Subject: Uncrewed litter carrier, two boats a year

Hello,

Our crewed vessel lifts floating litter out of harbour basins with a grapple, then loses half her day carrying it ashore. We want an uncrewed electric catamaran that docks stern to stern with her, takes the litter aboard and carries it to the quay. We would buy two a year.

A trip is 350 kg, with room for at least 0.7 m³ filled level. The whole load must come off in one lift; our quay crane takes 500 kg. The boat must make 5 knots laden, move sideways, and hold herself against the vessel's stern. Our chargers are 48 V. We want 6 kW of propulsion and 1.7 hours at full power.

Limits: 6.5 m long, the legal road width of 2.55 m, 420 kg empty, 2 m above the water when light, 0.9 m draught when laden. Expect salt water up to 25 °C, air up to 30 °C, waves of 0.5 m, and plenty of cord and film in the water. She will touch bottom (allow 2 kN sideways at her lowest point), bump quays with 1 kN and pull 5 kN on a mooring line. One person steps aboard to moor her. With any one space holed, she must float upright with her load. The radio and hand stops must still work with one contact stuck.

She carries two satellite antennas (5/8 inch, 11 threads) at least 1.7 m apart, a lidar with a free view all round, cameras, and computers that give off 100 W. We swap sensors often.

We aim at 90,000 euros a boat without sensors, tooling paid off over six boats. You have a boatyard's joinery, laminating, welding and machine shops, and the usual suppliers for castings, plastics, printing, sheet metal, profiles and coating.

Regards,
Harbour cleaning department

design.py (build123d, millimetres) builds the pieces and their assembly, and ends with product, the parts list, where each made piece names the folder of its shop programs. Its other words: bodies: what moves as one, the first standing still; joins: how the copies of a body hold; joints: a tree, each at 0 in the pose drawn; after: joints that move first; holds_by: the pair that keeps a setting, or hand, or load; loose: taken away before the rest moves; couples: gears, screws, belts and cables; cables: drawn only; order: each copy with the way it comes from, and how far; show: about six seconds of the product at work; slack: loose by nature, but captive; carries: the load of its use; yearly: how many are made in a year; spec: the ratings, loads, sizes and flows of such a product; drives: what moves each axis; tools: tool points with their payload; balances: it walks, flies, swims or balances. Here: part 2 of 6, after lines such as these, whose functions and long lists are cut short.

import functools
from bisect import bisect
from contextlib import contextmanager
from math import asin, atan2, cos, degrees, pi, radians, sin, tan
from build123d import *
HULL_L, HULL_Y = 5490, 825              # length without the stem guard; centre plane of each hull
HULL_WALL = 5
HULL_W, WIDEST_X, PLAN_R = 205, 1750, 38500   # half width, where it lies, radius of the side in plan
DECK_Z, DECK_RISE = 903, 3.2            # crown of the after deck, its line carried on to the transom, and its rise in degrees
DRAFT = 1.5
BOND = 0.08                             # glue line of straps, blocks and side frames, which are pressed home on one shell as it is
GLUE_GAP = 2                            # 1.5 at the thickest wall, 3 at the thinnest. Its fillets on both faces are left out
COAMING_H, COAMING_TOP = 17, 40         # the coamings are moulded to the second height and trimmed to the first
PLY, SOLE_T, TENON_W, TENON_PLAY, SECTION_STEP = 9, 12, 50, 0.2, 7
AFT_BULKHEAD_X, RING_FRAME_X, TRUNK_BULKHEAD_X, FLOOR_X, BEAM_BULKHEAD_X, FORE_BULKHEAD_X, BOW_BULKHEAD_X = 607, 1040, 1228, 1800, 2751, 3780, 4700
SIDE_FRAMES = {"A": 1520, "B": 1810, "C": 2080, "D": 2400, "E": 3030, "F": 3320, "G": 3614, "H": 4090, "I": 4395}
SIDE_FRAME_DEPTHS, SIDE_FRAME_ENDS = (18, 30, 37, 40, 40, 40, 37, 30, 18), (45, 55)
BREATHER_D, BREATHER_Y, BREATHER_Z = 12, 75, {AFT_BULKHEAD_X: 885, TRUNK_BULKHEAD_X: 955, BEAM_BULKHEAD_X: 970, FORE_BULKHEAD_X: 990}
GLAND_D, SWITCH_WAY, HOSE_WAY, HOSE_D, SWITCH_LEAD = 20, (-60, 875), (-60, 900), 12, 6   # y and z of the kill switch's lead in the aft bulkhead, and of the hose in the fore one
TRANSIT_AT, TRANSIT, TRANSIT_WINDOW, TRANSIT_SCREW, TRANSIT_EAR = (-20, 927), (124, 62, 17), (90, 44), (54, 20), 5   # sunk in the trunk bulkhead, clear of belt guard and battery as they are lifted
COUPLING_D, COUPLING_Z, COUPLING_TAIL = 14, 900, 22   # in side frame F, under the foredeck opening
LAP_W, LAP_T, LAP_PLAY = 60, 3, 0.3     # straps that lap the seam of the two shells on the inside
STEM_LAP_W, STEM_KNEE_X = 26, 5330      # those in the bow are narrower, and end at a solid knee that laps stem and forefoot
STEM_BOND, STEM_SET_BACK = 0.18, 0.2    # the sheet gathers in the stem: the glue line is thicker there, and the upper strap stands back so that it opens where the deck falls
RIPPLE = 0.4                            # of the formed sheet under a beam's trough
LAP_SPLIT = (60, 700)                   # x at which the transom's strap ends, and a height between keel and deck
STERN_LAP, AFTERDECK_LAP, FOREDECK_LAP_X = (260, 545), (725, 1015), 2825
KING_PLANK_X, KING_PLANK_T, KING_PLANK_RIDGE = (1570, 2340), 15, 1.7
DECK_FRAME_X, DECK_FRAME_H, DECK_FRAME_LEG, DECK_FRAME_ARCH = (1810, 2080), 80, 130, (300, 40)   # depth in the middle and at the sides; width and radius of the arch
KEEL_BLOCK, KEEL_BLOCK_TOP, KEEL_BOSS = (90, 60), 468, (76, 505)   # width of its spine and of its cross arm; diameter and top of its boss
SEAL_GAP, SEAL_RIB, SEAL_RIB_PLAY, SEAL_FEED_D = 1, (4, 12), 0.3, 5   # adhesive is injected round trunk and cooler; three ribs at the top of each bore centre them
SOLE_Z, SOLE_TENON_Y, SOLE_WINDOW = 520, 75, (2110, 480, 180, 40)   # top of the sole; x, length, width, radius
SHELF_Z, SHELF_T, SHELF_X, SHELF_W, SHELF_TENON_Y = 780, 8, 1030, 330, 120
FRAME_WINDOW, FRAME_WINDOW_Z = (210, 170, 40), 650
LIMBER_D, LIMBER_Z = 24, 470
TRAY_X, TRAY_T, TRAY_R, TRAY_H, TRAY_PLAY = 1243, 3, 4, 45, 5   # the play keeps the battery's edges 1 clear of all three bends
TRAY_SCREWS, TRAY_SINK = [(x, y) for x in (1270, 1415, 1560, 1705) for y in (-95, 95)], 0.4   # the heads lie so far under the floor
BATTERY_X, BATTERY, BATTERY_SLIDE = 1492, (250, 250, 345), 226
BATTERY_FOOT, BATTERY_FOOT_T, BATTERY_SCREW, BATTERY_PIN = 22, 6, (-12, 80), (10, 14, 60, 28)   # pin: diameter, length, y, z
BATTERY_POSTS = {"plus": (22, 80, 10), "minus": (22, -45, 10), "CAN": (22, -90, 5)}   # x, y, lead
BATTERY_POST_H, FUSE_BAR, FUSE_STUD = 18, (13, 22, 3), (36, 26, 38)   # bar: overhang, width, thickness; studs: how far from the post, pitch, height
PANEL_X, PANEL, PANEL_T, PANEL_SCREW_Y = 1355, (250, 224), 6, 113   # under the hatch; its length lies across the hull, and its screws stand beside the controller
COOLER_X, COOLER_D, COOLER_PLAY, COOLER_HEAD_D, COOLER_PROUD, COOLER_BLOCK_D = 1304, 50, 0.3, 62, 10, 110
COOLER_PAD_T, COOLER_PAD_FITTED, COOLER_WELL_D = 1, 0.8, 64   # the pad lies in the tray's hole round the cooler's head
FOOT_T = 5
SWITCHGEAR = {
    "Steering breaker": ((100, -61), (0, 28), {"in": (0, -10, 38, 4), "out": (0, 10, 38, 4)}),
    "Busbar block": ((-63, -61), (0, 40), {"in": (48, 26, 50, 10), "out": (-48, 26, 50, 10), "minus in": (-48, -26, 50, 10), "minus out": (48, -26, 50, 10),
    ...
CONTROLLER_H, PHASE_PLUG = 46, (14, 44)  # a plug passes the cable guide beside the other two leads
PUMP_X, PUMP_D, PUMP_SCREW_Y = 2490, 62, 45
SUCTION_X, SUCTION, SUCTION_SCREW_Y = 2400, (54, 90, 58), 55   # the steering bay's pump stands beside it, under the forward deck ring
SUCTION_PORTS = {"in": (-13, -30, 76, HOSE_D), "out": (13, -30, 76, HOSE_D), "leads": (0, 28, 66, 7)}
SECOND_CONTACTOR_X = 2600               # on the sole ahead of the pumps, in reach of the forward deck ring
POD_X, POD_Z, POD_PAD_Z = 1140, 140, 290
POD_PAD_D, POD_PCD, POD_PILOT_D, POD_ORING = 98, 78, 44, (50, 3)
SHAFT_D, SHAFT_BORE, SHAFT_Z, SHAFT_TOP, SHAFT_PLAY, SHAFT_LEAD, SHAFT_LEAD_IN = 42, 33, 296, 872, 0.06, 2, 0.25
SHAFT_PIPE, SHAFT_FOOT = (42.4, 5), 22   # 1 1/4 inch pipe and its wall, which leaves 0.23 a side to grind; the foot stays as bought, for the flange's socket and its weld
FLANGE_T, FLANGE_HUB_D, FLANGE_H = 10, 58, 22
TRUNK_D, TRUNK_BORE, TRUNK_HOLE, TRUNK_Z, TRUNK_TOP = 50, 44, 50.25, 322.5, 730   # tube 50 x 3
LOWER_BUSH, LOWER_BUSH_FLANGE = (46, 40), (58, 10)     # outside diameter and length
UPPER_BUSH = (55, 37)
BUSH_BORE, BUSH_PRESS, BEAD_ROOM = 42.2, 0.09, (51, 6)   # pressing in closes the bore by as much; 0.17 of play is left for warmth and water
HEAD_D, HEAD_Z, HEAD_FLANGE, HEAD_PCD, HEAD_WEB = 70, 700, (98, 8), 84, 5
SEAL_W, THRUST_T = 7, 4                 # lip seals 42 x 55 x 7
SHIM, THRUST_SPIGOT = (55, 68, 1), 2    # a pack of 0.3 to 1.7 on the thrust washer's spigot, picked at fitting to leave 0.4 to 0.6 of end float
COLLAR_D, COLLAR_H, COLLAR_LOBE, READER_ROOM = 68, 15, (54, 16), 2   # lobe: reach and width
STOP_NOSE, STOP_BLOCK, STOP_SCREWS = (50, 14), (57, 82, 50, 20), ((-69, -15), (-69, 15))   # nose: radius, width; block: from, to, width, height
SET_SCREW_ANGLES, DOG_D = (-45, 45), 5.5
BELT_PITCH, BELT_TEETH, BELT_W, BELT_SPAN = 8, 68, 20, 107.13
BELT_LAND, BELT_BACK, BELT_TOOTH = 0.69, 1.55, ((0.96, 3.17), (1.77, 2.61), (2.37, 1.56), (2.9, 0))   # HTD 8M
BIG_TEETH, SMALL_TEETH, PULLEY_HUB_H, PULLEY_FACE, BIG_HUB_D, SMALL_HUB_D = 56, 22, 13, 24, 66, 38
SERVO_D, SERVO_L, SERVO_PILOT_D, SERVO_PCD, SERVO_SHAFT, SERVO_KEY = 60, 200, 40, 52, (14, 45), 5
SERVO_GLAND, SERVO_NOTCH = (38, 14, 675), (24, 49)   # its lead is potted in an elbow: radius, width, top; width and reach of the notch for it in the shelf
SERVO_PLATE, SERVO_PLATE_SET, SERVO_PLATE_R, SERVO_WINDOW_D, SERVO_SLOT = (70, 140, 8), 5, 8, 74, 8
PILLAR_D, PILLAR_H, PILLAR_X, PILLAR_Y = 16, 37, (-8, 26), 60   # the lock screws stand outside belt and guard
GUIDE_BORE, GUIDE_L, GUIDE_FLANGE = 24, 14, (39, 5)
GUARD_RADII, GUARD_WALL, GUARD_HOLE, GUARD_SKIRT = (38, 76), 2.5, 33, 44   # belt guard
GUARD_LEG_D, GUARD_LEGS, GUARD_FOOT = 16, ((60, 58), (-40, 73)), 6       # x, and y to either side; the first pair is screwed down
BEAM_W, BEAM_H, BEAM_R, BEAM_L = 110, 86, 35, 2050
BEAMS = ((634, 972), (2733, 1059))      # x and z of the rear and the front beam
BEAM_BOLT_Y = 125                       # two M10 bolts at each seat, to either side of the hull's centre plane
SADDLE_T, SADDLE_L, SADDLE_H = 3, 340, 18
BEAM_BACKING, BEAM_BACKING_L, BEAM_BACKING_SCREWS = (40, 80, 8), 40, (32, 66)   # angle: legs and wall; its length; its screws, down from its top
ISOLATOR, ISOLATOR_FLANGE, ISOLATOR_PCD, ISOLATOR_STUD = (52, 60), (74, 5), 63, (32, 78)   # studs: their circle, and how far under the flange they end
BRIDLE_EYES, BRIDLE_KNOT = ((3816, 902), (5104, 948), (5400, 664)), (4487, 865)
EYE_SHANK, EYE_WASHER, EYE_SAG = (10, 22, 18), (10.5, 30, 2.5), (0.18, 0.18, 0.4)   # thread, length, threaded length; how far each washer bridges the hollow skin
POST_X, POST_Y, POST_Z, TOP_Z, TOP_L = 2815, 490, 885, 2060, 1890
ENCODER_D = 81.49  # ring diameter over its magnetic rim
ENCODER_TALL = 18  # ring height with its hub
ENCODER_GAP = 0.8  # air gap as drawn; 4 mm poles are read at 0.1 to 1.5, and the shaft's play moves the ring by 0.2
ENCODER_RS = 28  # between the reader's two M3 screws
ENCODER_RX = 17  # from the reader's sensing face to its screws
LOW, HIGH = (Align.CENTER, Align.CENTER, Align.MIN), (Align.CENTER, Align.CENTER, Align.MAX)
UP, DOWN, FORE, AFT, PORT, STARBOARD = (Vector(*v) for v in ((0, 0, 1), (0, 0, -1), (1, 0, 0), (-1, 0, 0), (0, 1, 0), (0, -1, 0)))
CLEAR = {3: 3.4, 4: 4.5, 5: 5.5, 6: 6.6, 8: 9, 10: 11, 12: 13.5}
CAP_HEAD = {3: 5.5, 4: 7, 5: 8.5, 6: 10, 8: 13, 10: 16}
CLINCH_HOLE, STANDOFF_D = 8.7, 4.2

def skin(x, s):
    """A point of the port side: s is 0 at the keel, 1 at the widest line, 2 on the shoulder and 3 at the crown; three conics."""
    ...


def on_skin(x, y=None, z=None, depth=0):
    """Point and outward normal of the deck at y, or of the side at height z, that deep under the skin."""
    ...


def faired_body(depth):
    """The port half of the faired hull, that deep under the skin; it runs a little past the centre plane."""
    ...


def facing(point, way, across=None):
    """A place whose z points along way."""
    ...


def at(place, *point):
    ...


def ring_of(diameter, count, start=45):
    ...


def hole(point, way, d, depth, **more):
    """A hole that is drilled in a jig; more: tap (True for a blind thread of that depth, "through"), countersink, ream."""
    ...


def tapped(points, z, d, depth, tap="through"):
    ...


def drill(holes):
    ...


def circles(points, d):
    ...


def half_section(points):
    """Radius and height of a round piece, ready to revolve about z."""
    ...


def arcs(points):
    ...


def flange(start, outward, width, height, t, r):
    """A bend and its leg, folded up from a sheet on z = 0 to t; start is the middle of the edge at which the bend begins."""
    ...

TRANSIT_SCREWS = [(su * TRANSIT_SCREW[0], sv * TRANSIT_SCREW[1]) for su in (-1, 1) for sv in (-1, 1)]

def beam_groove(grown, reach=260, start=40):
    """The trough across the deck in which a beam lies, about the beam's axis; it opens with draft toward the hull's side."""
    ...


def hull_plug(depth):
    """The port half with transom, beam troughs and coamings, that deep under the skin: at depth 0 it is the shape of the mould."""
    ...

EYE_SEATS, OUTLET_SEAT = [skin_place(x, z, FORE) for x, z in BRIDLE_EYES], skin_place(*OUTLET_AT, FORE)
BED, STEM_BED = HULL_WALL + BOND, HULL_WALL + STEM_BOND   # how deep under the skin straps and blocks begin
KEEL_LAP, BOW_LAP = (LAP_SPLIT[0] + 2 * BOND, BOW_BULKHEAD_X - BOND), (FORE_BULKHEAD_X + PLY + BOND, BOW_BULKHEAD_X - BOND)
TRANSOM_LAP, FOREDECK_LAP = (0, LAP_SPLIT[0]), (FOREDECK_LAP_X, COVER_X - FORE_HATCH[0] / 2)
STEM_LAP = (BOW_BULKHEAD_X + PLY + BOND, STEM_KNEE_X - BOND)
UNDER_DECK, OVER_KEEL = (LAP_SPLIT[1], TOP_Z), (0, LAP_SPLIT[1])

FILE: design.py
KEEL_STRAP_HOLES = [hole(skin(x, 0) + DOWN * 10, UP, d, 45) for x, d in ((POD_X, TRUNK_HOLE), (COOLER_X, COOLER_D))]


def slab(xs, zs, width, mode=Mode.ADD):
    """A block across the centre plane, between two stations and two heights."""
    with Locations((xs[0], 0, zs[0])):
        Box(xs[1] - xs[0], width, zs[1] - zs[0], align=(Align.MIN, Align.CENTER, Align.MIN), mode=mode)


def lap(xs, zs, holes=(), width=LAP_W, bed=BED, set_back=0):
    """A strap that follows the inside of the seam, and is bonded to both shells."""
    with BuildPart() as strap:
        slab(xs, zs, width)
        add(Pos(-set_back, 0, 0) * hull_plug(bed), mode=Mode.INTERSECT)
        add(hull_plug(BED + LAP_T), mode=Mode.SUBTRACT)
        mirror(about=Plane.XZ)
        drill(holes)
    return strap.part


def make_keel_strap():
    return lap(KEEL_LAP, OVER_KEEL, KEEL_STRAP_HOLES)


def make_transom_strap():
    return lap(TRANSOM_LAP, (0, TOP_Z))


def make_stern_strap():
    return lap(STERN_LAP, UNDER_DECK)


def make_afterdeck_strap():
    return lap(AFTERDECK_LAP, UNDER_DECK)


def make_foredeck_strap():
    return lap(FOREDECK_LAP, UNDER_DECK)


def make_bow_strap():
    return lap(BOW_LAP, UNDER_DECK)


def make_forefoot_strap():
    return lap(STEM_LAP, OVER_KEEL, width=STEM_LAP_W, bed=STEM_BED)


def make_stemhead_strap():
    return lap(STEM_LAP, UNDER_DECK, width=STEM_LAP_W, bed=STEM_BED, set_back=STEM_SET_BACK)


def make_stem_knee():
    """Its hole clears the nut of the lower bridle eye."""
    x, z = min(BRIDLE_EYES, key=lambda eye: eye[1])
    with BuildPart() as knee:
        slab((STEM_KNEE_X, HULL_L), (0, TOP_Z), STEM_LAP_W)
        add(hull_plug(STEM_BED), mode=Mode.INTERSECT)
        mirror(about=Plane.XZ)
        drill([hole((x, -STEM_LAP_W, z), PORT, EYE_WASHER[1], 2 * STEM_LAP_W)])
    return knee.part


KING_PLANK_RUN = skin(KING_PLANK_X[1], 3) - skin(KING_PLANK_X[0], 3)
KING_PLANK = facing(skin(sum(KING_PLANK_X) / 2, 3), KING_PLANK_RUN.cross(PORT), KING_PLANK_RUN) * Pos(0, 0, -BED)
KING_PLANK_L = KING_PLANK_X[1] - KING_PLANK_X[0]
KING_PLANK_SECTION = [(0, 0), *[(s * LAP_W / 2, -z) for s, z in ((-1, KING_PLANK_RIDGE), (-1, KING_PLANK_T), (1, KING_PLANK_T), (1, KING_PLANK_RIDGE))]]


def make_king_plank():
    """Laps the seam where the crew steps, from coaming to coaming over two deck frames: 1 kN gives 11 MPa."""
    with BuildPart() as plank:
        with BuildSketch(Plane.YZ):
            Polygon(*KING_PLANK_SECTION, align=None)
        extrude(amount=KING_PLANK_L / 2, both=True)
    return plank.part


@functools.cache
def make_left_bow_foam():
    """Poured into the open half shell against a dam, shaved flush with the seam and rebated for straps and knee. It backs the bow's sides, and keeps a holed bow afloat."""
    rebate = Plane.XZ.offset(-STEM_LAP_W / 2 - LAP_PLAY)
    with BuildPart() as foam:
        add(Pos(-2 * BOND, 0, 0) * hull_plug(BED + BOND))
        split(bisect_by=rebate, keep=Keep.BOTTOM)
        extrude(hull_plug(BED + LAP_T).intersect(rebate.offset(-1)).faces(), amount=STEM_LAP_W / 2 + LAP_PLAY + 1 - BOND, dir=STARBOARD)
        split(bisect_by=Plane.YZ.offset(STEM_LAP[0]))
        slab((STEM_KNEE_X - LAP_PLAY, HULL_L), (0, TOP_Z), STEM_LAP_W + 2 * LAP_PLAY, Mode.SUBTRACT)
        with Locations(*EYE_SEATS[1:]):
            Cylinder(EYE_WASHER[1] / 2 + 1, EYE_SHANK[1] + 1, align=HIGH, mode=Mode.SUBTRACT)
    return foam.part


def make_right_bow_foam():
    return mirror(make_left_bow_foam(), Plane.XZ)


def bed_on_keel(xs):
    """Fits the block in hand to the shells and over the keel strap."""
    with BuildPart() as room:
        slab(xs, OVER_KEEL, LAP_W + 2 * LAP_PLAY)
        add(Pos(0, 0, BOND) * hull_plug(BED + LAP_T), mode=Mode.SUBTRACT)
    add(hull_plug(BED), mode=Mode.INTERSECT)
    add(room.part, mode=Mode.SUBTRACT)
    mirror(about=Plane.XZ)


def sealed_bore(x, d, boss, top, feed_z):
    """Room for adhesive between a pipe and a boss of those diameters; it is injected at the feed hole until it wells up between the ribs, which are scraped to a sliding fit."""
    wide, high = SEAL_RIB
    with BuildSketch(Plane.XY.offset(top)) as mouth:
        with Locations((x, 0)):
            Circle(d / 2 + SEAL_GAP)
            with PolarLocations(d / 2, 3, 30):
                Rectangle(4 * SEAL_GAP, wide, mode=Mode.SUBTRACT)
            Circle((d + SEAL_RIB_PLAY) / 2)
    extrude(mouth.sketch, amount=-high, mode=Mode.SUBTRACT)
    drill([hole((x, 0, 0), UP, d + 2 * SEAL_GAP, top - high), hole((x, 0, feed_z), FORE, SEAL_FEED_D, boss / 2 + SEAL_FEED_D)])


def make_keel_block():
    """Holds the trunk over 70 mm, and is bonded to strap, shells and two frames: 2 kN on the skeg puts 4.6 kN on it, 1.4 MPa on the trunk and 0.2 MPa on its bed."""
    xs, (spine, arm), (boss, top) = (RING_FRAME_X + PLY, TRUNK_BULKHEAD_X), KEEL_BLOCK, KEEL_BOSS
    with BuildPart() as block:
        slab(xs, (0, KEEL_BLOCK_TOP), spine)
        slab((POD_X - arm / 2, POD_X + arm / 2), (0, KEEL_BLOCK_TOP), 2 * HULL_W)
        with Locations((POD_X, 0, 0)):
            Cylinder(boss / 2, top, align=LOW)
        bed_on_keel((xs[0] - PLY, xs[1] + PLY))
        sealed_bore(POD_X, TRUNK_D, boss, top, KEEL_BLOCK_TOP + SEAL_FEED_D)
    return block.part


def make_cooler_block():
    """Seals the keel cooler over 40 mm of its length."""
    with BuildPart() as block:
        with Locations((COOLER_X, 0, 0)):
            Cylinder(COOLER_BLOCK_D / 2, KEEL_BLOCK_TOP, align=LOW)
        bed_on_keel((COOLER_X - COOLER_BLOCK_D, COOLER_X + COOLER_BLOCK_D))
        sealed_bore(COOLER_X, COOLER_D - COOLER_PLAY, COOLER_BLOCK_D, KEEL_BLOCK_TOP, KEEL_BLOCK_TOP - 2 * SEAL_RIB[1])
    return block.part


def across_hull(x):
    """Where a bulkhead stands: its x is the hull's y, its y the height, and its thickness runs forward."""
    return facing((x, 0, 0), FORE, PORT)


@functools.cache
def inside_line(x):
    """The inside of the left shell at a station."""
    return Wire([e for e in hull_plug(HULL_WALL).intersect(Plane.YZ.offset(x)).edges() if (e @ 0.5).Y > 1])


def inside(x, girth, gap):
    """y and z of the point that lies so far inside the shell, at that girth from the keel, from x to one plywood thickness further forward."""
    line = inside_line(x)
    rising = (line @ 0).Z < (line @ 1).Z
    share = girth / line.length if rising else 1 - girth / line.length
    p, out = line @ share, (line % share).cross(FORE if rising else AFT)
    moved = p - out * (gap + max(0, (p - inside_line(x + PLY).closest_points(p + FORE * PLY)[0]).dot(out)))
    return moved.Y if p.Y > 1 else 0, moved.Z


def girth_at(x, z):
    """From the keel to where the shell's inside first reaches that height."""
    line = inside_line(x)
    heights = [(line @ (k / 200)).Z for k in range(201)][::1 if (line @ 0).Z < (line @ 1).Z else -1]
    return line.length * next((k for k, height in enumerate(heights) if height >= z), 200) / 200


def frame_edge(x, start, end, gap):
    """A line that runs so far inside the shell, between two girths."""
    steps = 2 * round((end - start) / SECTION_STEP / 2)
    return [inside(x, start + (end - start) * k / steps, gap) for k in range(steps + 1)]


TRUNK_BULKHEAD_TOP = DECK_Z + TRUNK_BULKHEAD_X * tan(radians(DECK_RISE)) + COAMING_H / cos(radians(DECK_RISE))
# the frames that reach from shell to shell: their stations, and the heights between which they stand
BEDDED = {**{x: (0, TOP_Z) for x in (AFT_BULKHEAD_X, BEAM_BULKHEAD_X, FORE_BULKHEAD_X, BOW_BULKHEAD_X)},
          TRUNK_BULKHEAD_X: (0, TRUNK_BULKHEAD_TOP), RING_FRAME_X: (0, SHELF_Z - SHELF_T), FLOOR_X: (0, SOLE_Z - SOLE_T),
          **{x: (skin(x, 3).Z - DECK_FRAME_LEG, TOP_Z) for x in DECK_FRAME_X}}


@functools.cache
def left_of_frame(x, gap):
    """What lies so far inside the left shell, between the heights of the frame at that station."""
    low, high = BEDDED[x]
    points = frame_edge(x, 0, girth_at(x, high + 2 * GLUE_GAP), gap)
    with BuildSketch() as outline:
        with BuildLine():
            arcs(points)
            Polyline(points[-1], *([(0, points[-1][1])] if points[-1][0] else []), points[0])
        make_face()
        with Locations((0, low)):
            Rectangle(4 * HULL_W, high - low, align=(Align.CENTER, Align.MIN), mode=Mode.INTERSECT)
    return outline.sketch


def inner_section(x):
    with BuildSketch() as outline:
        add(left_of_frame(x, GLUE_GAP))
        mirror(about=Plane.YZ)
        if x < KEEL_LAP[1]:
            add(strap_notch(x), mode=Mode.SUBTRACT)
    return outline.sketch


def strap_notch(x):
    """Where the keel strap passes under a frame, which stands on it."""
    def face(y):
        return max(min(p.Z for p, _ in faired_body(BED + LAP_T).find_intersection_points(Axis((station, y, 0), UP))) for station in (x, x + PLY))

    points = [(y, face(y) + BOND) for y in ((LAP_W / 2 + LAP_PLAY) * k / 4 for k in range(5))]
    with BuildSketch() as notch:
        with BuildLine():
            arcs(points)
            Polyline(points[-1], (points[-1][0], 0), (0, 0))
            mirror(about=Plane.YZ)
        make_face()
    return notch.sketch


@functools.cache
def make_left_frame_bed():
    """A bead at each frame and a pad over each beam backing, laid in the open half shell just before it closes; the beads end at the keel strap and at the king plank.
    Waxed bolts keep the backings in line with the deck's holes until it has set."""
    with BuildPart() as bed:
        for x in BEDDED:
            with BuildSketch(across_hull(x)):
                add(left_of_frame(x, 2 * BOND))
                add(left_of_frame(x, GLUE_GAP - BOND), mode=Mode.SUBTRACT)
                Rectangle(2 * BOND, 2 * TOP_Z, mode=Mode.SUBTRACT)
                if x < KEEL_LAP[1]:
                    Rectangle(LAP_W + 2 * LAP_PLAY, 2 * (TOP_Z if x in DECK_FRAME_X else LAP_SPLIT[1]), mode=Mode.SUBTRACT)
            extrude(amount=PLY)
        with Locations(*[backing_place(x, 1) * Pos(0, 0, -BOND) for x in BEAM_OVER]):
            Box(BEAM_BACKING_L, BEAM_BACKING[0], 1.5 * GLUE_GAP, align=(Align.CENTER, Align.MIN, Align.MAX))
        with Locations(*[(x, 0, z) for x, z in BEAMS]):
            add(beam_groove(SADDLE_T + HULL_WALL + RIPPLE), mode=Mode.SUBTRACT)
        drill([hole((x, BEAM_BOLT_Y, z), DOWN, CLEAR[10], BEAM_H) for x, z in BEAMS])
    return bed.part


def make_right_frame_bed():
    return mirror(make_left_frame_bed(), Plane.XZ)


def trough_underside(beam_z, y):
    return beam_z - BEAM_H / 2 - SADDLE_T - HULL_WALL - y * tan(radians(DRAFT))


BEAM_OVER = dict(zip((AFT_BULKHEAD_X, BEAM_BULKHEAD_X), BEAMS))   # by the station of the bulkhead that carries it


def backing_place(x, half):
    """At the top edge of that bulkhead, on the face toward the beam's bolts: y points away from the face, and z down."""
    beam_x, beam_z = BEAM_OVER[x]
    face, way = (x + PLY, FORE) if x < beam_x else (x, AFT)
    return facing((face, half * BEAM_BOLT_Y, trough_underside(beam_z, BEAM_BOLT_Y) - GLUE_GAP), DOWN, way.cross(DOWN))


def backing_screws(x):
    """On the other face of that bulkhead; z points away from it."""
    return [backing_place(x, half) * facing((0, -PLY, drop), STARBOARD) for half in (-1, 1) for drop in BEAM_BACKING_SCREWS]


def backing_holes(x):
    circles([(p.position.Y, p.position.Z) for p in backing_screws(x)], CLEAR[8])


def inner_plan(x0, x1, z0, z1, play):
    """What fits inside the shells between two stations and two heights."""
    edge = [(x, min(on_skin(x, z=z, depth=HULL_WALL + play)[0].Y for z in (z0, z1))) for x in (x0 + (x1 - x0) * k / 6 for k in range(7))]
    with BuildSketch() as plan:
        with BuildLine():
            arcs(edge)
            Line((x0, 0), edge[0])
            Line(edge[-1], (x1, 0))
            mirror(about=Plane.XZ)
        make_face()
    return plan.sketch


def mortises(y, top, t):
    """None is lower than the laser can cut in this plywood."""
    with Locations((-y, top - t - TENON_PLAY / 2), (y, top - t - TENON_PLAY / 2)):
        Rectangle(TENON_W + TENON_PLAY, max(t + TENON_PLAY, 0.75 * PLY), align=(Align.CENTER, Align.MIN), mode=Mode.SUBTRACT)


def breather(x):
    circles([(BREATHER_Y, BREATHER_Z[x])], BREATHER_D)


def make_aft_bulkhead():
    """Props the rear beam's trough, and takes the pull of its bolts. The space behind it is pumped out by hand through the stern ring."""
    with BuildPart() as bulkhead:
        with BuildSketch():
            add(inner_section(AFT_BULKHEAD_X))
            circles([SWITCH_WAY], GLAND_D)
            breather(AFT_BULKHEAD_X)
            backing_holes(AFT_BULKHEAD_X)
        extrude(amount=PLY)
    return bulkhead.part


def make_ring_frame():
    with BuildPart() as frame:
        with BuildSketch():
            add(inner_section(RING_FRAME_X))
            with Locations((-SHELF_TENON_Y, SHELF_Z - SHELF_T), (SHELF_TENON_Y, SHELF_Z - SHELF_T)):
                Rectangle(TENON_W, 2 * SHELF_T)
            with Locations((0, FRAME_WINDOW_Z)):
                RectangleRounded(*FRAME_WINDOW, mode=Mode.SUBTRACT)
            circles([(-KEEL_BLOCK[0] / 2 - LIMBER_D, LIMBER_Z), (KEEL_BLOCK[0] / 2 + LIMBER_D, LIMBER_Z)], LIMBER_D)
        extrude(amount=PLY)
    return frame.part


TRANSIT_HOLES = [hole((TRANSIT_AT[0] + u, TRANSIT_AT[1] + v, 0), UP, 3, PLY) for u, v in TRANSIT_SCREWS]


def make_trunk_bulkhead():
    """Parts the steering gear and its way through the keel from the battery bay; it rises through the coaming to the bar of the hatch frame."""
    with BuildPart() as bulkhead:
        with BuildSketch():
            add(inner_section(TRUNK_BULKHEAD_X))
            mortises(SHELF_TENON_Y, SHELF_Z, SHELF_T)
            mortises(SOLE_TENON_Y, SOLE_Z, SOLE_T)
            with Locations(TRANSIT_AT):
                RectangleRounded(*TRANSIT_WINDOW, 5, mode=Mode.SUBTRACT)
            breather(TRUNK_BULKHEAD_X)
        extrude(amount=PLY)
        drill(TRANSIT_HOLES)
    return bulkhead.part


def deck_frame(x):
    """An arch under the deck, notched for the king plank."""
    crown, (width, radius) = skin(x, 3).Z, DECK_FRAME_ARCH
    plank = KING_PLANK.position.Z + (x - KING_PLANK.position.X) * KING_PLANK_RUN.Z / KING_PLANK_RUN.X - KING_PLANK_T - BOND
    with BuildPart() as frame:
        with BuildSketch():
            add(inner_section(x))
            with Locations((0, crown - DECK_FRAME_H)):
                RectangleRounded(width, DECK_FRAME_LEG, radius, align=(Align.CENTER, Align.MAX), mode=Mode.SUBTRACT)
            with Locations((0, plank)):
                Rectangle(LAP_W + BOND, DECK_FRAME_H, align=(Align.CENTER, Align.MIN), mode=Mode.SUBTRACT)
        extrude(amount=PLY)
    return frame.part


def make_aft_deck_frame():
    return deck_frame(DECK_FRAME_X[0])


def make_fore_deck_frame():
    return deck_frame(DECK_FRAME_X[1])


def make_floor():
    """Props the sole in front of the battery."""
    with BuildPart() as floor:
        with BuildSketch():
            add(inner_section(FLOOR_X))
            with Locations((-SOLE_TENON_Y, SOLE_Z - SOLE_T), (SOLE_TENON_Y, SOLE_Z - SOLE_T)):
                Rectangle(TENON_W, 2 * SOLE_T)
            circles([(0, skin(FLOOR_X, 0).Z + BED + LAP_T + LIMBER_D / 4)], LIMBER_D)
        extrude(amount=PLY)
    return floor.part


def make_beam_bulkhead():
    """Props the front beam's trough, and takes the pull of its bolts."""
    with BuildPart() as bulkhead:
        with BuildSketch():
            add(inner_section(BEAM_BULKHEAD_X))
            mortises(SOLE_TENON_Y, SOLE_Z, SOLE_T)
            breather(BEAM_BULKHEAD_X)
            backing_holes(BEAM_BULKHEAD_X)
        extrude(amount=PLY)
    return bulkhead.part


def make_fore_bulkhead():
    """The spaces on both sides of it are emptied with a hand pump, by hoses that run from their lowest points to couplings under the foredeck opening."""
    with BuildPart() as bulkhead:
        with BuildSketch():
            add(inner_section(FORE_BULKHEAD_X))
            circles([HOSE_WAY], GLAND_D)
            breather(FORE_BULKHEAD_X)
        extrude(amount=PLY)
    return bulkhead.part


def make_bow_bulkhead():
    with BuildPart() as bulkhead:
        with BuildSketch():
            add(inner_section(BOW_BULKHEAD_X))
        extrude(amount=PLY)
    return bulkhead.part


COUPLING_AT = (round(on_skin(SIDE_FRAMES["F"], z=COUPLING_Z, depth=HULL_WALL + max(SIDE_FRAME_DEPTHS) / 2)[0].Y), COUPLING_Z)


def side_frame(key):
    """One shape serves in both shells. Those of the battery bay stand on the sole, clear of the tray, and two of them end under the deck frames.
    With them a 4 mm side gives 0.6 in a wash of 150, 1.6 with water to the deck, and 4 under 1 kN on the bow fender."""
    x = SIDE_FRAMES[key]
    low = SOLE_Z + BOND if x < BEAM_BULKHEAD_X else skin(x, 0).Z + SIDE_FRAME_ENDS[0]
    high = skin(x, 3).Z - (DECK_FRAME_LEG + GLUE_GAP if x in DECK_FRAME_X else SIDE_FRAME_ENDS[1])
    start, end = girth_at(x, low - max(SIDE_FRAME_DEPTHS) / 2), girth_at(x, high + GLUE_GAP)
    outer = frame_edge(x, start, end, BOND)
    inner = [inside(x, start + (end - start) * k / (len(SIDE_FRAME_DEPTHS) - 1), depth) for k, depth in enumerate(SIDE_FRAME_DEPTHS)]
    with BuildPart() as frame:
        with BuildSketch():
            with BuildLine():
                arcs(outer)
                arcs(inner)
                Line(outer[0], inner[0])
                Line(outer[-1], inner[-1])
            make_face()
            with Locations((TRAY_HALF + TRAY_R + TRAY_T + GLUE_GAP if x < TRAY_END else LAP_W / 2 + GLUE_GAP, low)):
                Rectangle(HULL_W, high - low, align=Align.MIN, mode=Mode.INTERSECT)
            if key == "F":
                circles([COUPLING_AT], COUPLING_D)
        extrude(amount=PLY)
    return frame.part


def make_side_frame_a():
    return side_frame("A")


def make_side_frame_b():
    return side_frame("B")


def make_side_frame_c():
    return side_frame("C")


def make_side_frame_d():
    return side_frame("D")


def make_side_frame_e():
    return side_frame("E")


def make_side_frame_f():
    return side_frame("F")


def make_side_frame_g():
    return side_frame("G")


def make_side_frame_h():
    return side_frame("H")


def make_side_frame_i():
    return side_frame("I")


BATTERY_SCREWS = [(BATTERY_X + BATTERY_SCREW[0], s * BATTERY_SCREW[1]) for s in (-1, 1)]
TRAY_NUTS = BATTERY_SCREWS + [(COOLER_X, s * PANEL_SCREW_Y) for s in (-1, 1)]
PUMP_SCREWS = [(x, s * y) for x, y in ((PUMP_X, PUMP_SCREW_Y), (SUCTION_X, SUCTION_SCREW_Y)) for s in (-1, 1)]
CONTACTOR_SCREWS = [(SECOND_CONTACTOR_X, s * SWITCHGEAR["Contactor"][1][1]) for s in (-1, 1)]
SOLE_HOLES = [hole((*p, 0), DOWN, 3, SOLE_T) for p in TRAY_SCREWS + PUMP_SCREWS + CONTACTOR_SCREWS]


def make_sole():
    with BuildPart() as sole:
        with BuildSketch():
            add(inner_plan(TRUNK_BULKHEAD_X + PLY, BEAM_BULKHEAD_X, SOLE_Z - SOLE_T, SOLE_Z, GLUE_GAP))
            with Locations(*[(x, s * SOLE_TENON_Y) for x in (TRUNK_BULKHEAD_X + PLY, BEAM_BULKHEAD_X) for s in (-1, 1)]):
                Rectangle(2 * PLY, TENON_W)
            with Locations(*[(FLOOR_X + PLY / 2, s * SOLE_TENON_Y) for s in (-1, 1)]):
                Rectangle(PLY + TENON_PLAY, TENON_W + TENON_PLAY, mode=Mode.SUBTRACT)
            circles(TRAY_NUTS, 16)
            circles([(PUMP_X, 0)], PUMP_D + 1)
            circles([(COOLER_X, 0)], COOLER_D + 0.5)
            with Locations((SOLE_WINDOW[0], 0)):
                RectangleRounded(*SOLE_WINDOW[1:], mode=Mode.SUBTRACT)
        extrude(amount=-SOLE_T)
        drill(SOLE_HOLES)
    return sole.part


TRAY_END = BATTERY_X + BATTERY[0] + TRAY_PLAY - TRAY_R          # where the front lip's bend begins
TRAY_HALF = BATTERY[1] / 2 + TRAY_PLAY - TRAY_R
TRAY_HOLES = [hole((*p, TRAY_T), DOWN, 4.2, TRAY_T, countersink=8 + 2 * TRAY_SINK) for p in TRAY_SCREWS]


def make_battery_tray():
    """The battery slides forward in it until its two pins enter the front lip."""
    length, pin_d, _, pin_y, pin_z = TRAY_END - TRAY_X, *BATTERY_PIN
    with BuildPart() as tray:
        with BuildSketch():
            with Locations((TRAY_X + length / 2, 0)):
                Rectangle(length, 2 * TRAY_HALF)
            circles(TRAY_NUTS, CLINCH_HOLE)
            circles([(COOLER_X, 0)], COOLER_WELL_D)
        extrude(amount=TRAY_T)
        for s in (-1, 1):
            add(flange((TRAY_X + length / 2 - TRAY_T, s * TRAY_HALF, 0), PORT * s, length - 2 * TRAY_T, TRAY_H, TRAY_T, TRAY_R))
        add(flange((TRAY_END, 0, 0), FORE, 2 * (TRAY_HALF - 2 * TRAY_T), TRAY_H + 5, TRAY_T, TRAY_R))
        drill(TRAY_HOLES + [hole((TRAY_END, s * pin_y, TRAY_T + pin_z), FORE, pin_d + 1, 10) for s in (-1, 1)])
    return tray.part

def gear_screws(name):
    (x, y), (dx, dy), _ = SWITCHGEAR[name]
    return [(x + s * dx, y + s * dy) for s in (-1, 1)]


PANEL_AT = Pos(PANEL_X, 0, SOLE_Z + TRAY_T) * Rot(0, 0, 90)
PANEL_GEAR = [name for name in SWITCHGEAR if name != "Steering driver"]
GEAR_PLACES = {name: (PANEL_AT * Pos(0, 0, PANEL_T) if name in PANEL_GEAR else Pos(0, 0, SHELF_Z)) * Pos(*place) for name, (place, _, _) in SWITCHGEAR.items()}
PANEL_SCREWS = [(s * PANEL_SCREW_Y, PANEL_X - COOLER_X) for s in (-1, 1)]
PANEL_HOLES = tapped([p for name in PANEL_GEAR for p in gear_screws(name)], PANEL_T, 5, PANEL_T)
COOLER_L, COOLER_HEAD_T = round(SOLE_Z - skin(COOLER_X, 0).Z + COOLER_PROUD), TRAY_T - COOLER_PAD_FITTED


def make_power_plate():
    """Carries the switchgear, and is wired on the bench. Two screws, open from above, hold it in the battery's tray and on the cooler's pad; it is lifted out as a unit before the battery."""
    with BuildPart() as plate:
        with BuildSketch():
            RectangleRounded(*PANEL, 8)
            circles(PANEL_SCREWS, CLEAR[6])
        extrude(amount=PANEL_T)
        drill(PANEL_HOLES)
    return plate.part


def make_keel_cooler():
    """Takes the motor controller's loss through the keel, 2.1 W/K with its pad; with 1.2 W/K to air at 45 C, 120 W keep the plate at 69 C in water of 25 C."""
    r, head = (COOLER_D - COOLER_PLAY) / 2, COOLER_HEAD_D / 2
    with BuildPart() as cooler:
        revolve(half_section([(0, -COOLER_L), (r - 4, -COOLER_L), (r, 4 - COOLER_L), (r, 0), (head, 0), (head, COOLER_HEAD_T), (0, COOLER_HEAD_T)]), Axis.Z)
    return cooler.part


# ---------------------------------------------------------------- bought electrics in the hull
def post(x, y, bottom, top, lead):
    with Locations((x, y, bottom)):
        Cylinder(0.8 * lead, top - bottom, align=LOW)


def foot_and_terminals(name, foot):
    _, (dx, dy), terminals = SWITCHGEAR[name]
    with BuildSketch() as plan:
        RectangleRounded(*foot, 5)
        circles([(dx, dy), (-dx, -dy)], CLEAR[5])
    extrude(plan.sketch, amount=FOOT_T)
    for x, y, top, lead in terminals.values():
        post(x, y, FOOT_T, top, lead)


PLUS_THREAD = hole((*BATTERY_POSTS["plus"][:2], BATTERY[2] + BATTERY_POST_H), DOWN, 8, 12)


def make_battery():
    (length, width, height), (pin_d, pin_l, pin_y, pin_z) = BATTERY, BATTERY_PIN
    with BuildPart() as battery:
        Box(length, width, height, align=(Align.MIN, Align.CENTER, Align.MIN))
        fillet(battery.edges().filter_by(Axis.Z), 15)
        chamfer(battery.faces().sort_by(Axis.Z)[-1].edges(), 4)
        Box(BATTERY_FOOT, width - 50, BATTERY_FOOT_T, align=(Align.MAX, Align.CENTER, Align.MIN))
        drill([hole((x - BATTERY_X, y, 0), UP, CLEAR[6], BATTERY_FOOT_T) for x, y in BATTERY_SCREWS])
        with Locations(*[facing((length, s * pin_y, pin_z), FORE) for s in (-1, 1)]):
            Cylinder(pin_d / 2, pin_l - 4, align=LOW)
            with Locations((0, 0, pin_l - 4)):
                Cone(pin_d / 2, pin_d / 4, 4, align=LOW)
        with Locations((length / 2, 0, height)):                      # lifting handle
            Box(22, 130, 36, align=LOW)
            Box(22, 104, 26, align=LOW, mode=Mode.SUBTRACT)
        for x, y, lead in BATTERY_POSTS.values():
            post(x, y, height, height + BATTERY_POST_H, lead)
        drill([PLUS_THREAD])
    return battery.part


def fuse_holder(*leads):
    """A bar that is screwed on a post, with a fuse and a stud for each lead."""
    (over, width, t), (reach, pitch, top) = FUSE_BAR, FUSE_STUD
    with BuildPart() as holder:
        slab((-over, reach + pitch * (len(leads) - 1) + over), (0, t), width)
        Hole(CLEAR[8] / 2)
        for k, lead in enumerate(leads):
            with Locations((reach + k * pitch, 0)):
                Box(width, width, top - 12, align=LOW)
            post(reach + k * pitch, 0, t, top, lead)
    return holder.part


def make_fuse():
    """On the battery's plus post, under the hatch: one way for the isolator, and one for each pump."""
    return fuse_holder(10, 5, 5)


def make_charge_fuse():
    return fuse_holder(7)


def make_steering_breaker():
    with BuildPart() as breaker:
        foot_and_terminals("Steering breaker", (30, 70))
        Box(22, 36, 26, align=LOW)
        Cylinder(3.5, 34, align=LOW)                                  # reset button
    return breaker.part


def make_busbar_block():
    with BuildPart() as block:
        foot_and_terminals("Busbar block", (120, 94))
        Box(74, 62, 40, align=LOW)
        with Locations((18, 0, 40)):                                  # blade fuse
            Box(19, 5, 7, align=LOW)
    return block.part


ISOLATOR_SCREWS = ring_of(ISOLATOR_PCD, 2, 30)
ISOLATOR_STUDS = dict(zip(("charge", "battery", "drive"), ring_of(ISOLATOR_STUD[0], 3, 0)))
CHARGE_THREAD = hole((*ISOLATOR_STUDS["charge"], -ISOLATOR_STUD[1]), UP, 8, 12)


def make_isolator():
    """It hangs in the socket plate, with its knob on deck, and gives the battery to the drive, to nothing, or to the charge socket."""
    (d, depth), (flange_d, t) = ISOLATOR, ISOLATOR_FLANGE
    with BuildPart() as switch:
        revolve(half_section([(0, -depth), (d / 2, -depth), (d / 2, 0), (flange_d / 2, 0), (flange_d / 2, t), (23, t), (21, 20), (0, 20)]), Axis.Z)
        with BuildSketch(Plane.XY.offset(20)):
            SlotOverall(40, 12)
        extrude(amount=22)
        for x, y in ISOLATOR_STUDS.values():
            post(x, y, -ISOLATOR_STUD[1], -depth, 10)
        drill([CHARGE_THREAD, *[hole((*p, 0), UP, CLEAR[4], t) for p in ISOLATOR_SCREWS]])
    return switch.part


def make_contactor():
    with BuildPart() as contactor:
        foot_and_terminals("Contactor", (66, 96))
        Cylinder(31, 70, align=LOW)
    return contactor.part


def make_motor_controller():
    with BuildPart() as controller:
        foot_and_terminals("Motor controller", (200, 120))
        Box(164, 116, CONTROLLER_H, align=LOW)
        with Locations((14, 0, CONTROLLER_H)), GridLocations(1, 12, 1, 9):
            Box(90, 4, 12, align=LOW)
    return controller.part


def make_phase_plug():
    (d, length), (_, _, top, lead) = PHASE_PLUG, SWITCHGEAR["Motor controller"][2]["U"]
    with BuildPart() as plug:
        revolve(half_section([(0, 0), (d / 2, 0), (d / 2, 0.7 * length), (d / 2 - 2, length), (0, length)]), Axis.Z)
        Cylinder(0.8 * lead, top - CONTROLLER_H + 1, align=LOW, mode=Mode.SUBTRACT)
    return plug.part


def make_steering_driver():
    with BuildPart() as driver:
        foot_and_terminals("Steering driver", (136, 74))
        Box(104, 70, 26, align=LOW)
    return driver.part


def make_bilge_pump():
    """It hangs through the sole, with its strainer just above the keel."""
    r, low = PUMP_D / 2, skin(PUMP_X, 0).Z + 18 - SOLE_Z
    with BuildPart() as pump:
        revolve(half_section([(0, low), (r - 5, low), (r, low + 6), (r, 0), (PUMP_SCREW_Y + 10, 0), (PUMP_SCREW_Y + 10, PANEL_T), (r, PANEL_T), (r, 45), (r - 5, 50), (0, 50)]), Axis.Z)
        drill([hole((0, y, 0), UP, CLEAR[4] + 0.5, PANEL_T) for y in (-PUMP_SCREW_Y, PUMP_SCREW_Y)])
        post(12, 0, 50, 72, 12)
        post(-16, 0, 50, 58, 7)
    return pump.part


def make_suction_pump():
    """Empties the steering bay by a hose through the trunk bulkhead. It tries for water every two minutes, and its valves let nothing back."""
    with BuildPart() as pump:
        with BuildSketch():
            RectangleRounded(SUCTION[0], 2 * SUCTION_SCREW_Y + 16, 6)
            circles([(0, -SUCTION_SCREW_Y), (0, SUCTION_SCREW_Y)], CLEAR[4] + 0.5)
        extrude(amount=PANEL_T)
        with BuildSketch():
            RectangleRounded(*SUCTION[:2], 10)
        extrude(amount=SUCTION[2])
        for x, y, top, lead in SUCTION_PORTS.values():
            post(x, y, SUCTION[2], top, lead)
    return pump.part


# ---------------------------------------------------------------- steering gear and pod
HEAD_TOP = SHELF_Z + HEAD_FLANGE[1]
COLLAR_Z = HEAD_TOP + SHIM[2] + THRUST_T
ENCODER_Z = COLLAR_Z + COLLAR_H + READER_ROOM
PULLEY_Z = ENCODER_Z + ENCODER_TALL
SERVO_Z = SHELF_Z + PILLAR_H
GUARD_AT = Pos(POD_X, 0, 0) * Rot(0, 0, -90)            # the belt runs across the hull, so that all of the gear lies under the hatch
SERVO_AT = GUARD_AT * Pos(-BELT_SPAN, 0, 0)
BUSH_Z = TRUNK_TOP + HEAD_WEB
SEAL_Z = BUSH_Z + UPPER_BUSH[1]
PILLARS = [(x, s * PILLAR_Y) for x in PILLAR_X for s in (-1, 1)]
READER_FACE = ENCODER_D / 2 + ENCODER_GAP
READER_SCREWS = [(s * ENCODER_RS / 2, -READER_FACE - ENCODER_RX) for s in (-1, 1)]
RADIAL = [Vector(cos(radians(a)), sin(radians(a)), 0) for a in SET_SCREW_ANGLES]
GUARD_SCREWS = [(GUARD_LEGS[0][0], s * GUARD_LEGS[0][1]) for s in (-1, 1)]
SHELF_HOLES = [*[hole(at(place, *p, 0), DOWN, d, SHELF_T, tap="through")
                 for place, points, d in ((Pos(POD_X, 0, 0), ring_of(HEAD_PCD, 4), 6), (Pos(POD_X, 0, 0), READER_SCREWS, 3), (Pos(POD_X, 0, 0), STOP_SCREWS, 8),
                                          (SERVO_AT, PILLARS, 6), (GUARD_AT, GUARD_SCREWS, 5)) for p in points],
               *tapped(gear_screws("Steering driver"), 0, 5, SHELF_T)]


def make_steering_shelf():
    """Tenoned between ring frame and trunk bulkhead; it stands clear of the shells, which move more with warmth."""
    with BuildPart() as shelf:
        with BuildSketch():
            with Locations((SHELF_X, 0)):
                Rectangle(TRUNK_BULKHEAD_X - SHELF_X, SHELF_W, align=(Align.MIN, Align.CENTER))
            for s in (-1, 1):
                with Locations((TRUNK_BULKHEAD_X, s * SHELF_TENON_Y)):
                    Rectangle(2 * PLY, TENON_W)
                with Locations((RING_FRAME_X + PLY / 2, s * SHELF_TENON_Y)):
                    Rectangle(PLY + TENON_PLAY, TENON_W + TENON_PLAY, mode=Mode.SUBTRACT)
            circles([(POD_X, 0)], HEAD_D + 0.3)
            circles([(POD_X, BELT_SPAN)], SERVO_WINDOW_D)
            with Locations((POD_X, BELT_SPAN)):
                RectangleRounded(SERVO_NOTCH[1], SERVO_NOTCH[0], 4, align=(Align.MAX, Align.CENTER), mode=Mode.SUBTRACT)
        extrude(amount=-SHELF_T)
        drill(SHELF_HOLES)
    return shelf.part


def make_trunk():
    """Bonded through the keel and its block; with its head it ends above the laden waterline. The lower bush is pressed into its foot, and the shaft's flange keeps it there."""
    r, bore, seat, length = TRUNK_D / 2, TRUNK_BORE / 2, LOWER_BUSH[0] / 2, TRUNK_TOP - TRUNK_Z
    with BuildPart() as trunk:
        revolve(half_section([(seat + 0.5, 0), (r, 0), (r, length - 0.5), (r - 0.5, length), (bore, length), (bore, LOWER_BUSH[1] + 3), (seat, LOWER_BUSH[1] + 1), (seat, 0.5)]), Axis.Z)
    return trunk.part


HEAD_HOLES = [hole((x, y, HEAD_FLANGE[1]), DOWN, CLEAR[6], HEAD_FLANGE[1]) for x, y in ring_of(HEAD_PCD, 4)]


def make_trunk_head():
    """Socket for the trunk below, one bore for the upper bush and two seals above; the flange's underside is z = 0."""
    r, (flange_d, top), socket, bore, web = HEAD_D / 2, HEAD_FLANGE, TRUNK_D / 2 + 0.1, UPPER_BUSH[0] / 2, TRUNK_BORE / 2
    low, shoulder, floor = HEAD_Z - SHELF_Z, TRUNK_TOP - SHELF_Z, BUSH_Z - SHELF_Z
    with BuildPart() as head:
        revolve(half_section([(socket + 1, low), (r - 1, low), (r, low + 1), (r, 0), (flange_d / 2, 0), (flange_d / 2, top - 0.5), (flange_d / 2 - 0.5, top), (bore + 0.7, top),
                              (bore, top - 2), (bore, floor), (web, floor), (web, shoulder), (socket, shoulder), (socket, low + 1)]), Axis.Z)
        drill(HEAD_HOLES)
    return head.part


def make_upper_bush():
    """It lies under the seals, and runs in water."""
    r, length, bore = (UPPER_BUSH[0] + BUSH_PRESS) / 2, UPPER_BUSH[1], BUSH_BORE / 2
    with BuildPart() as bush:
        revolve(half_section([(bore + 1, 0), (r - 0.7, 0), (r, 2), (r, length), (bore, length), (bore, 1)]), Axis.Z)
    return bush.part


def make_lower_bush():
    """Its flange takes the pod's upward push and is hollowed for the shaft's weld."""
    r, length, (flange_d, t), bore, (room, deep) = (LOWER_BUSH[0] + BUSH_PRESS) / 2, LOWER_BUSH[1], LOWER_BUSH_FLANGE, BUSH_BORE / 2, BEAD_ROOM
    with BuildPart() as bush:
        revolve(half_section([(room / 2, -t), (flange_d / 2, -t), (flange_d / 2, 0), (r, 0), (r, length - 1.5), (r - 0.5, length), (bore, length), (bore, deep - t + 1),
                              (bore + 1, deep - t), (room / 2, deep - t)]), Axis.Z)
    return bush.part


def make_thrust_washer():
    r, bore, spigot = COLLAR_D / 2, SHAFT_D / 2 + 0.2, SHIM[0] / 2 - 0.15
    with BuildPart() as ring:
        revolve(half_section([(bore, -THRUST_SPIGOT), (spigot, -THRUST_SPIGOT), (spigot, 0), (r, 0), (r, THRUST_T), (bore, THRUST_T)]), Axis.Z)
    return ring.part


def make_lip_seal():
    """Its open side, which takes the pressure, is +z. Both of a head are fitted with it down, toward the sea, and lie above the laden waterline."""
    r, outside = (SHAFT_D - SHAFT_PLAY) / 2, UPPER_BUSH[0] / 2
    with BuildPart() as seal:
        revolve(half_section([(r + 1.5, 0), (outside - 0.5, 0), (outside, 0.7), (outside, SEAL_W - 0.7), (outside - 0.5, SEAL_W), (outside - 2, SEAL_W), (outside - 2, 2),
                              (r + 2.2, 2), (r + 2.5, SEAL_W - 0.4), (r + 1.5, SEAL_W - 0.4), (r, 5), (r + 1.4, 2)]), Axis.Z)
    return seal.part


SHAFT_HOLES = [hole(way * SHAFT_PIPE[0] / 2 + UP * (z - SHAFT_Z), -way, DOG_D + 0.1, 8, countersink=DOG_D + 2) for way in RADIAL for z in (COLLAR_Z + COLLAR_H / 2, PULLEY_Z + PULLEY_HUB_H / 2)]
SHAFT_HOLES += [hole((0, 0, SHAFT_TOP - SHAFT_Z), DOWN, SHAFT_BORE, GUIDE_L + 2, ream=True)]


def make_steering_shaft():
    """Welded to its flange, and then ground between centres for bushes and seals; its top is reamed for the cable guide.
    The pod's leads run up its bore; the dog points of collar and pulley enter its wall. The seals go over those holes on a fitting sleeve."""
    r, pipe, bore, length = (SHAFT_D - SHAFT_PLAY) / 2, SHAFT_PIPE[0] / 2, SHAFT_PIPE[0] / 2 - SHAFT_PIPE[1], SHAFT_TOP - SHAFT_Z
    with BuildPart() as shaft:
        revolve(half_section([(bore, 0), (pipe, 0), (pipe, SHAFT_FOOT), (r, SHAFT_FOOT), (r, length - SHAFT_LEAD), (r - SHAFT_LEAD_IN, length), (bore, length)]), Axis.Z)
        drill(SHAFT_HOLES)
    return shaft.part


FLANGE_HOLES = [hole((x, y, FLANGE_T), DOWN, CLEAR[8], FLANGE_T) for x, y in ring_of(POD_PCD, 4)]


def make_shaft_flange():
    r, hub, pilot, socket, bore, seat = POD_PAD_D / 2, FLANGE_HUB_D / 2, POD_PILOT_D / 2 - 0.05, SHAFT_PIPE[0] / 2 + 0.2, SHAFT_BORE / 2, SHAFT_Z - POD_PAD_Z
    with BuildPart() as part:
        revolve(half_section([(bore, -2.5), (pilot - 0.5, -2.5), (pilot, -2), (pilot, 0), (r, 0), (r, FLANGE_T - 1), (r - 1, FLANGE_T), (hub, FLANGE_T), (hub, FLANGE_H - 0.5),
                              (hub - 0.5, FLANGE_H), (socket + 0.5, FLANGE_H), (socket, FLANGE_H - 0.5), (socket, seat), (bore, seat)]), Axis.Z)
        drill(FLANGE_HOLES)
    return part.part


COLLAR_HOLES = [hole(way * COLLAR_D / 2 + UP * COLLAR_H / 2, -way, 8, (COLLAR_D - SHAFT_D) / 2 + 1, tap="through") for way in RADIAL]


def make_collar():
    """It hangs the shaft on the thrust washer; its lobe meets the stop block at 163 degrees either way."""
    with BuildPart() as collar:
        with BuildSketch() as outline:
            Circle(COLLAR_D / 2)
            Rectangle(*COLLAR_LOBE, align=(Align.MIN, Align.CENTER))
            fillet([v for v in outline.vertices() if 0 < v.X < COLLAR_D / 2 and abs(v.Y) > 1], 4)
            Circle(SHAFT_D / 2, mode=Mode.SUBTRACT)
        extrude(amount=COLLAR_H)
        drill(COLLAR_HOLES)
    return collar.part


STOP_HOLES = [hole((*p, STOP_BLOCK[3]), DOWN, CLEAR[8], STOP_BLOCK[3]) for p in STOP_SCREWS]


def make_stop_block():
    """Takes the drive's peak torque as 1.3 kN, before the pod's leads twist too far."""
    (nose, narrow), (near, far, wide, height) = STOP_NOSE, STOP_BLOCK
    half = [(-nose, narrow / 2), (-near, narrow / 2), (-near, wide / 2), (-far, wide / 2)]
    with BuildPart() as block:
        with BuildSketch() as outline:
            Polygon(*half, *[(x, -y) for x, y in half[::-1]], align=None)
            fillet([v for v in outline.vertices() if abs(v.Y) > narrow], 5)
        extrude(amount=height)
        drill(STOP_HOLES)
    return block.part


def guard_plan(grown):
    small, big = (r + grown for r in GUARD_RADII)
    lean = asin((big - small) / BELT_SPAN)
    with BuildSketch() as plan:
        Circle(big)
        with Locations((-BELT_SPAN, 0)):
            Circle(small)
        Polygon(*[(x - r * sin(lean), s * r * cos(lean)) for x, r, s in ((0, big, 1), (-BELT_SPAN, small, 1), (-BELT_SPAN, small, -1), (0, big, -1))], align=None)
    return plan.sketch


def make_belt_guard():
    """Keeps fingers and the pod's leads off the belt, and the cable guide in the shaft; it stands on the shelf."""
    roof = SHAFT_TOP + GUIDE_FLANGE[1] + 1 - SHELF_Z
    top = roof + GUARD_WALL
    with BuildPart() as guard:
        with BuildSketch(Plane.XY.offset(top)):
            add(guard_plan(GUARD_WALL))
        extrude(amount=-GUARD_SKIRT)
        with Locations(*[(x, s * y) for x, y in GUARD_LEGS for s in (-1, 1)]):
            Cylinder(GUARD_LEG_D / 2, top, align=LOW)
        with BuildSketch(Plane.XY.offset(roof)):
            add(guard_plan(0))
        extrude(amount=-GUARD_SKIRT, mode=Mode.SUBTRACT)
        Hole(GUARD_HOLE / 2)
        with Locations(*[(*p, top) for p in GUARD_SCREWS]):
            CounterBoreHole(CLEAR[5] / 2, CAP_HEAD[5] / 2 + 0.75, top - GUARD_FOOT)
    return guard.part


def make_cable_guide():
    r, bore, (flange_d, t) = SHAFT_BORE / 2 + 0.04, GUIDE_BORE / 2, GUIDE_FLANGE
    with BuildPart() as guide:
        revolve(half_section([(bore, -GUIDE_L), (r - 0.7, -GUIDE_L), (r, 2 - GUIDE_L), (r, 0), (flange_d / 2, 0), (flange_d / 2, t), (bore + 4, t), (bore + 1.2, t - 2), (bore, t - 6)]), Axis.Z)
    return guide.part


def make_servo_pillar():
    r, bore = PILLAR_D / 2, CLEAR[6] / 2
    with BuildPart() as pillar:
        revolve(half_section([(bore, 0), (r, 0), (r, PILLAR_H - 0.5), (r - 0.5, PILLAR_H), (bore, PILLAR_H)]), Axis.Z)
    return pillar.part


def make_servo_plate():
    """It slides on its pillars to tension the belt."""
    length, width, t = SERVO_PLATE
    with BuildPart() as plate:
        with BuildSketch():
            with Locations((SERVO_PLATE_SET, 0)):
                RectangleRounded(length, width, SERVO_PLATE_R)
            Circle(SERVO_PILOT_D / 2, mode=Mode.SUBTRACT)
            circles(ring_of(SERVO_PCD, 4), CLEAR[5])
            with Locations(*PILLARS):
                SlotCenterToCenter(SERVO_SLOT, CLEAR[6], mode=Mode.SUBTRACT)
        extrude(amount=t)
    return plate.part


def make_servo_case():
    """Gearhead, motor, brake and encoder cap hang below the mounting face. Its lead comes up through the shelf to a plug on the driver, and is lifted out with it."""
    r, pilot, bore = SERVO_D / 2, SERVO_PILOT_D / 2 - 0.02, SERVO_SHAFT[0] / 2 + 0.03
    with BuildPart() as case:
        revolve(half_section([(0, -SERVO_L), (r - 6, -SERVO_L), (r - 4, 28 - SERVO_L), (r, 28 - SERVO_L), (r, -78), (r - 2, -76), (r - 2, -68), (r, -66), (r, 0), (pilot, 0),
                              (pilot, 2.5), (pilot - 0.5, 3), (bore, 3), (bore, -30), (0, -30)]), Axis.Z)
        drill([hole((x, y, 0), DOWN, 5, 12) for x, y in ring_of(SERVO_PCD, 4)])
        reach, wide, top = SERVO_GLAND
        with BuildSketch(Plane.XY.offset(top - SERVO_Z)):
            with Locations((reach / 2, 0)):
                SlotCenterToCenter(reach, wide)
        extrude(amount=-24)
    return case.part


def make_servo_output():
    d, length = SERVO_SHAFT
    with BuildPart() as output:
        revolve(half_section([(0, -30), (d / 2, -30), (d / 2, length - 1), (d / 2 - 1, length), (0, length)]), Axis.Z)
        with Locations((d / 2 - 0.5, 0, length - 19)):
            Box(SERVO_KEY, SERVO_KEY, 30)
    return output.part


def pitch_radius(teeth):
    return teeth * BELT_PITCH / (2 * pi)


BELT_LEAN = asin((pitch_radius(SMALL_TEETH) - pitch_radius(BIG_TEETH)) / BELT_SPAN)


def on_belt(s, h):
    """The point s along the belt's loop and h outside its pitch line; the small pulley turns about the origin."""
    r1, r2, a = pitch_radius(SMALL_TEETH), pitch_radius(BIG_TEETH), BELT_LEAN
    run, wrap = BELT_SPAN * cos(a), r2 * (pi - 2 * a)
    if s < run:
        return (r1 + h) * sin(a) + s * cos(a), (r1 + h) * cos(a) - s * sin(a)
    if s < run + wrap:
        t = pi / 2 - a - (s - run) / r2
        return BELT_SPAN + (r2 + h) * cos(t), (r2 + h) * sin(t)
    if (s := s - run - wrap) < run:
        return BELT_SPAN + (r2 + h) * sin(a) - s * cos(a), -(r2 + h) * cos(a) - s * sin(a)
    t = a - pi / 2 - (s - run) / r1
    return (r1 + h) * cos(t), (r1 + h) * sin(t)


def toothed_disc(teeth, centre, meshing):
    """A pulley's outline, with one groove under the belt's tooth of that number."""
    x, y = on_belt((meshing + 0.5) * BELT_PITCH, 0)
    with BuildSketch() as disc:
        Circle(pitch_radius(teeth) - BELT_LAND)
        with PolarLocations(pitch_radius(teeth) - BELT_LAND, teeth, degrees(atan2(y, x - centre))):
            Polygon((0.3, 3.05), (-1.7, 2.6), (-2.8, 1.95), (-3.45, 1), (-3.45, -1), (-2.8, -1.95), (-1.7, -2.6), (0.3, -3.05), align=None, mode=Mode.SUBTRACT)
    return disc.sketch


def make_belt():
    half = [(u, -BELT_LAND - deep) for u, deep in BELT_TOOTH]
    tooth = [(-u, h) for u, h in half[::-1]] + half
    r1, r2 = (pitch_radius(n) + BELT_BACK for n in (SMALL_TEETH, BIG_TEETH))
    small, big = (r1 * sin(BELT_LEAN), r1 * cos(BELT_LEAN)), (BELT_SPAN + r2 * sin(BELT_LEAN), r2 * cos(BELT_LEAN))
    with BuildPart() as belt:
        with BuildSketch():
            with BuildLine():
                Line(small, big)
                ThreePointArc(big, (BELT_SPAN + r2, 0), (big[0], -big[1]))
                Line((big[0], -big[1]), (small[0], -small[1]))
                ThreePointArc((small[0], -small[1]), (-r1, 0), small)
            make_face()
            Polygon(*[on_belt((k + 0.5) * BELT_PITCH + u, h) for k in range(BELT_TEETH) for u, h in tooth][::-1], align=None, mode=Mode.SUBTRACT)
        extrude(amount=BELT_W / 2, both=True)
    return belt.part


def make_shaft_pulley():
    with BuildPart() as pulley:
        extrude(Pos(0, 0, PULLEY_HUB_H) * toothed_disc(BIG_TEETH, BELT_SPAN, 30), amount=PULLEY_FACE)
        with Locations((0, 0, PULLEY_HUB_H + PULLEY_FACE)):
            Cylinder(pitch_radius(BIG_TEETH) - 12, PULLEY_FACE - 8, align=HIGH, mode=Mode.SUBTRACT)
        Cylinder(BIG_HUB_D / 2, PULLEY_HUB_H + PULLEY_FACE, align=LOW)
        Hole(SHAFT_D / 2)
        drill([hole(way * BIG_HUB_D / 2 + UP * PULLEY_HUB_H / 2, -way, 8, 15) for way in RADIAL])
    return pulley.part


def make_servo_pulley():
    height = PULLEY_HUB_H + PULLEY_FACE
    with BuildPart() as pulley:
        extrude(Pos(0, 0, PULLEY_HUB_H) * toothed_disc(SMALL_TEETH, 0, 63), amount=PULLEY_FACE)
        with Locations((0, 0, PULLEY_HUB_H), (0, 0, height)):
            Cylinder(pitch_radius(SMALL_TEETH) + 3, 2)
        Cylinder(SMALL_HUB_D / 2, PULLEY_HUB_H, align=LOW)
        Hole(SERVO_SHAFT[0] / 2 + 0.01)
        with Locations((SERVO_SHAFT[0] / 2 - 0.5, 0, 0)):
            Box(SERVO_KEY + 0.4, SERVO_KEY + 0.03, 3 * height, mode=Mode.SUBTRACT)
        drill([hole((SMALL_HUB_D / 2, 0, PULLEY_HUB_H / 2), AFT, 6, 11)])
    return pulley.part
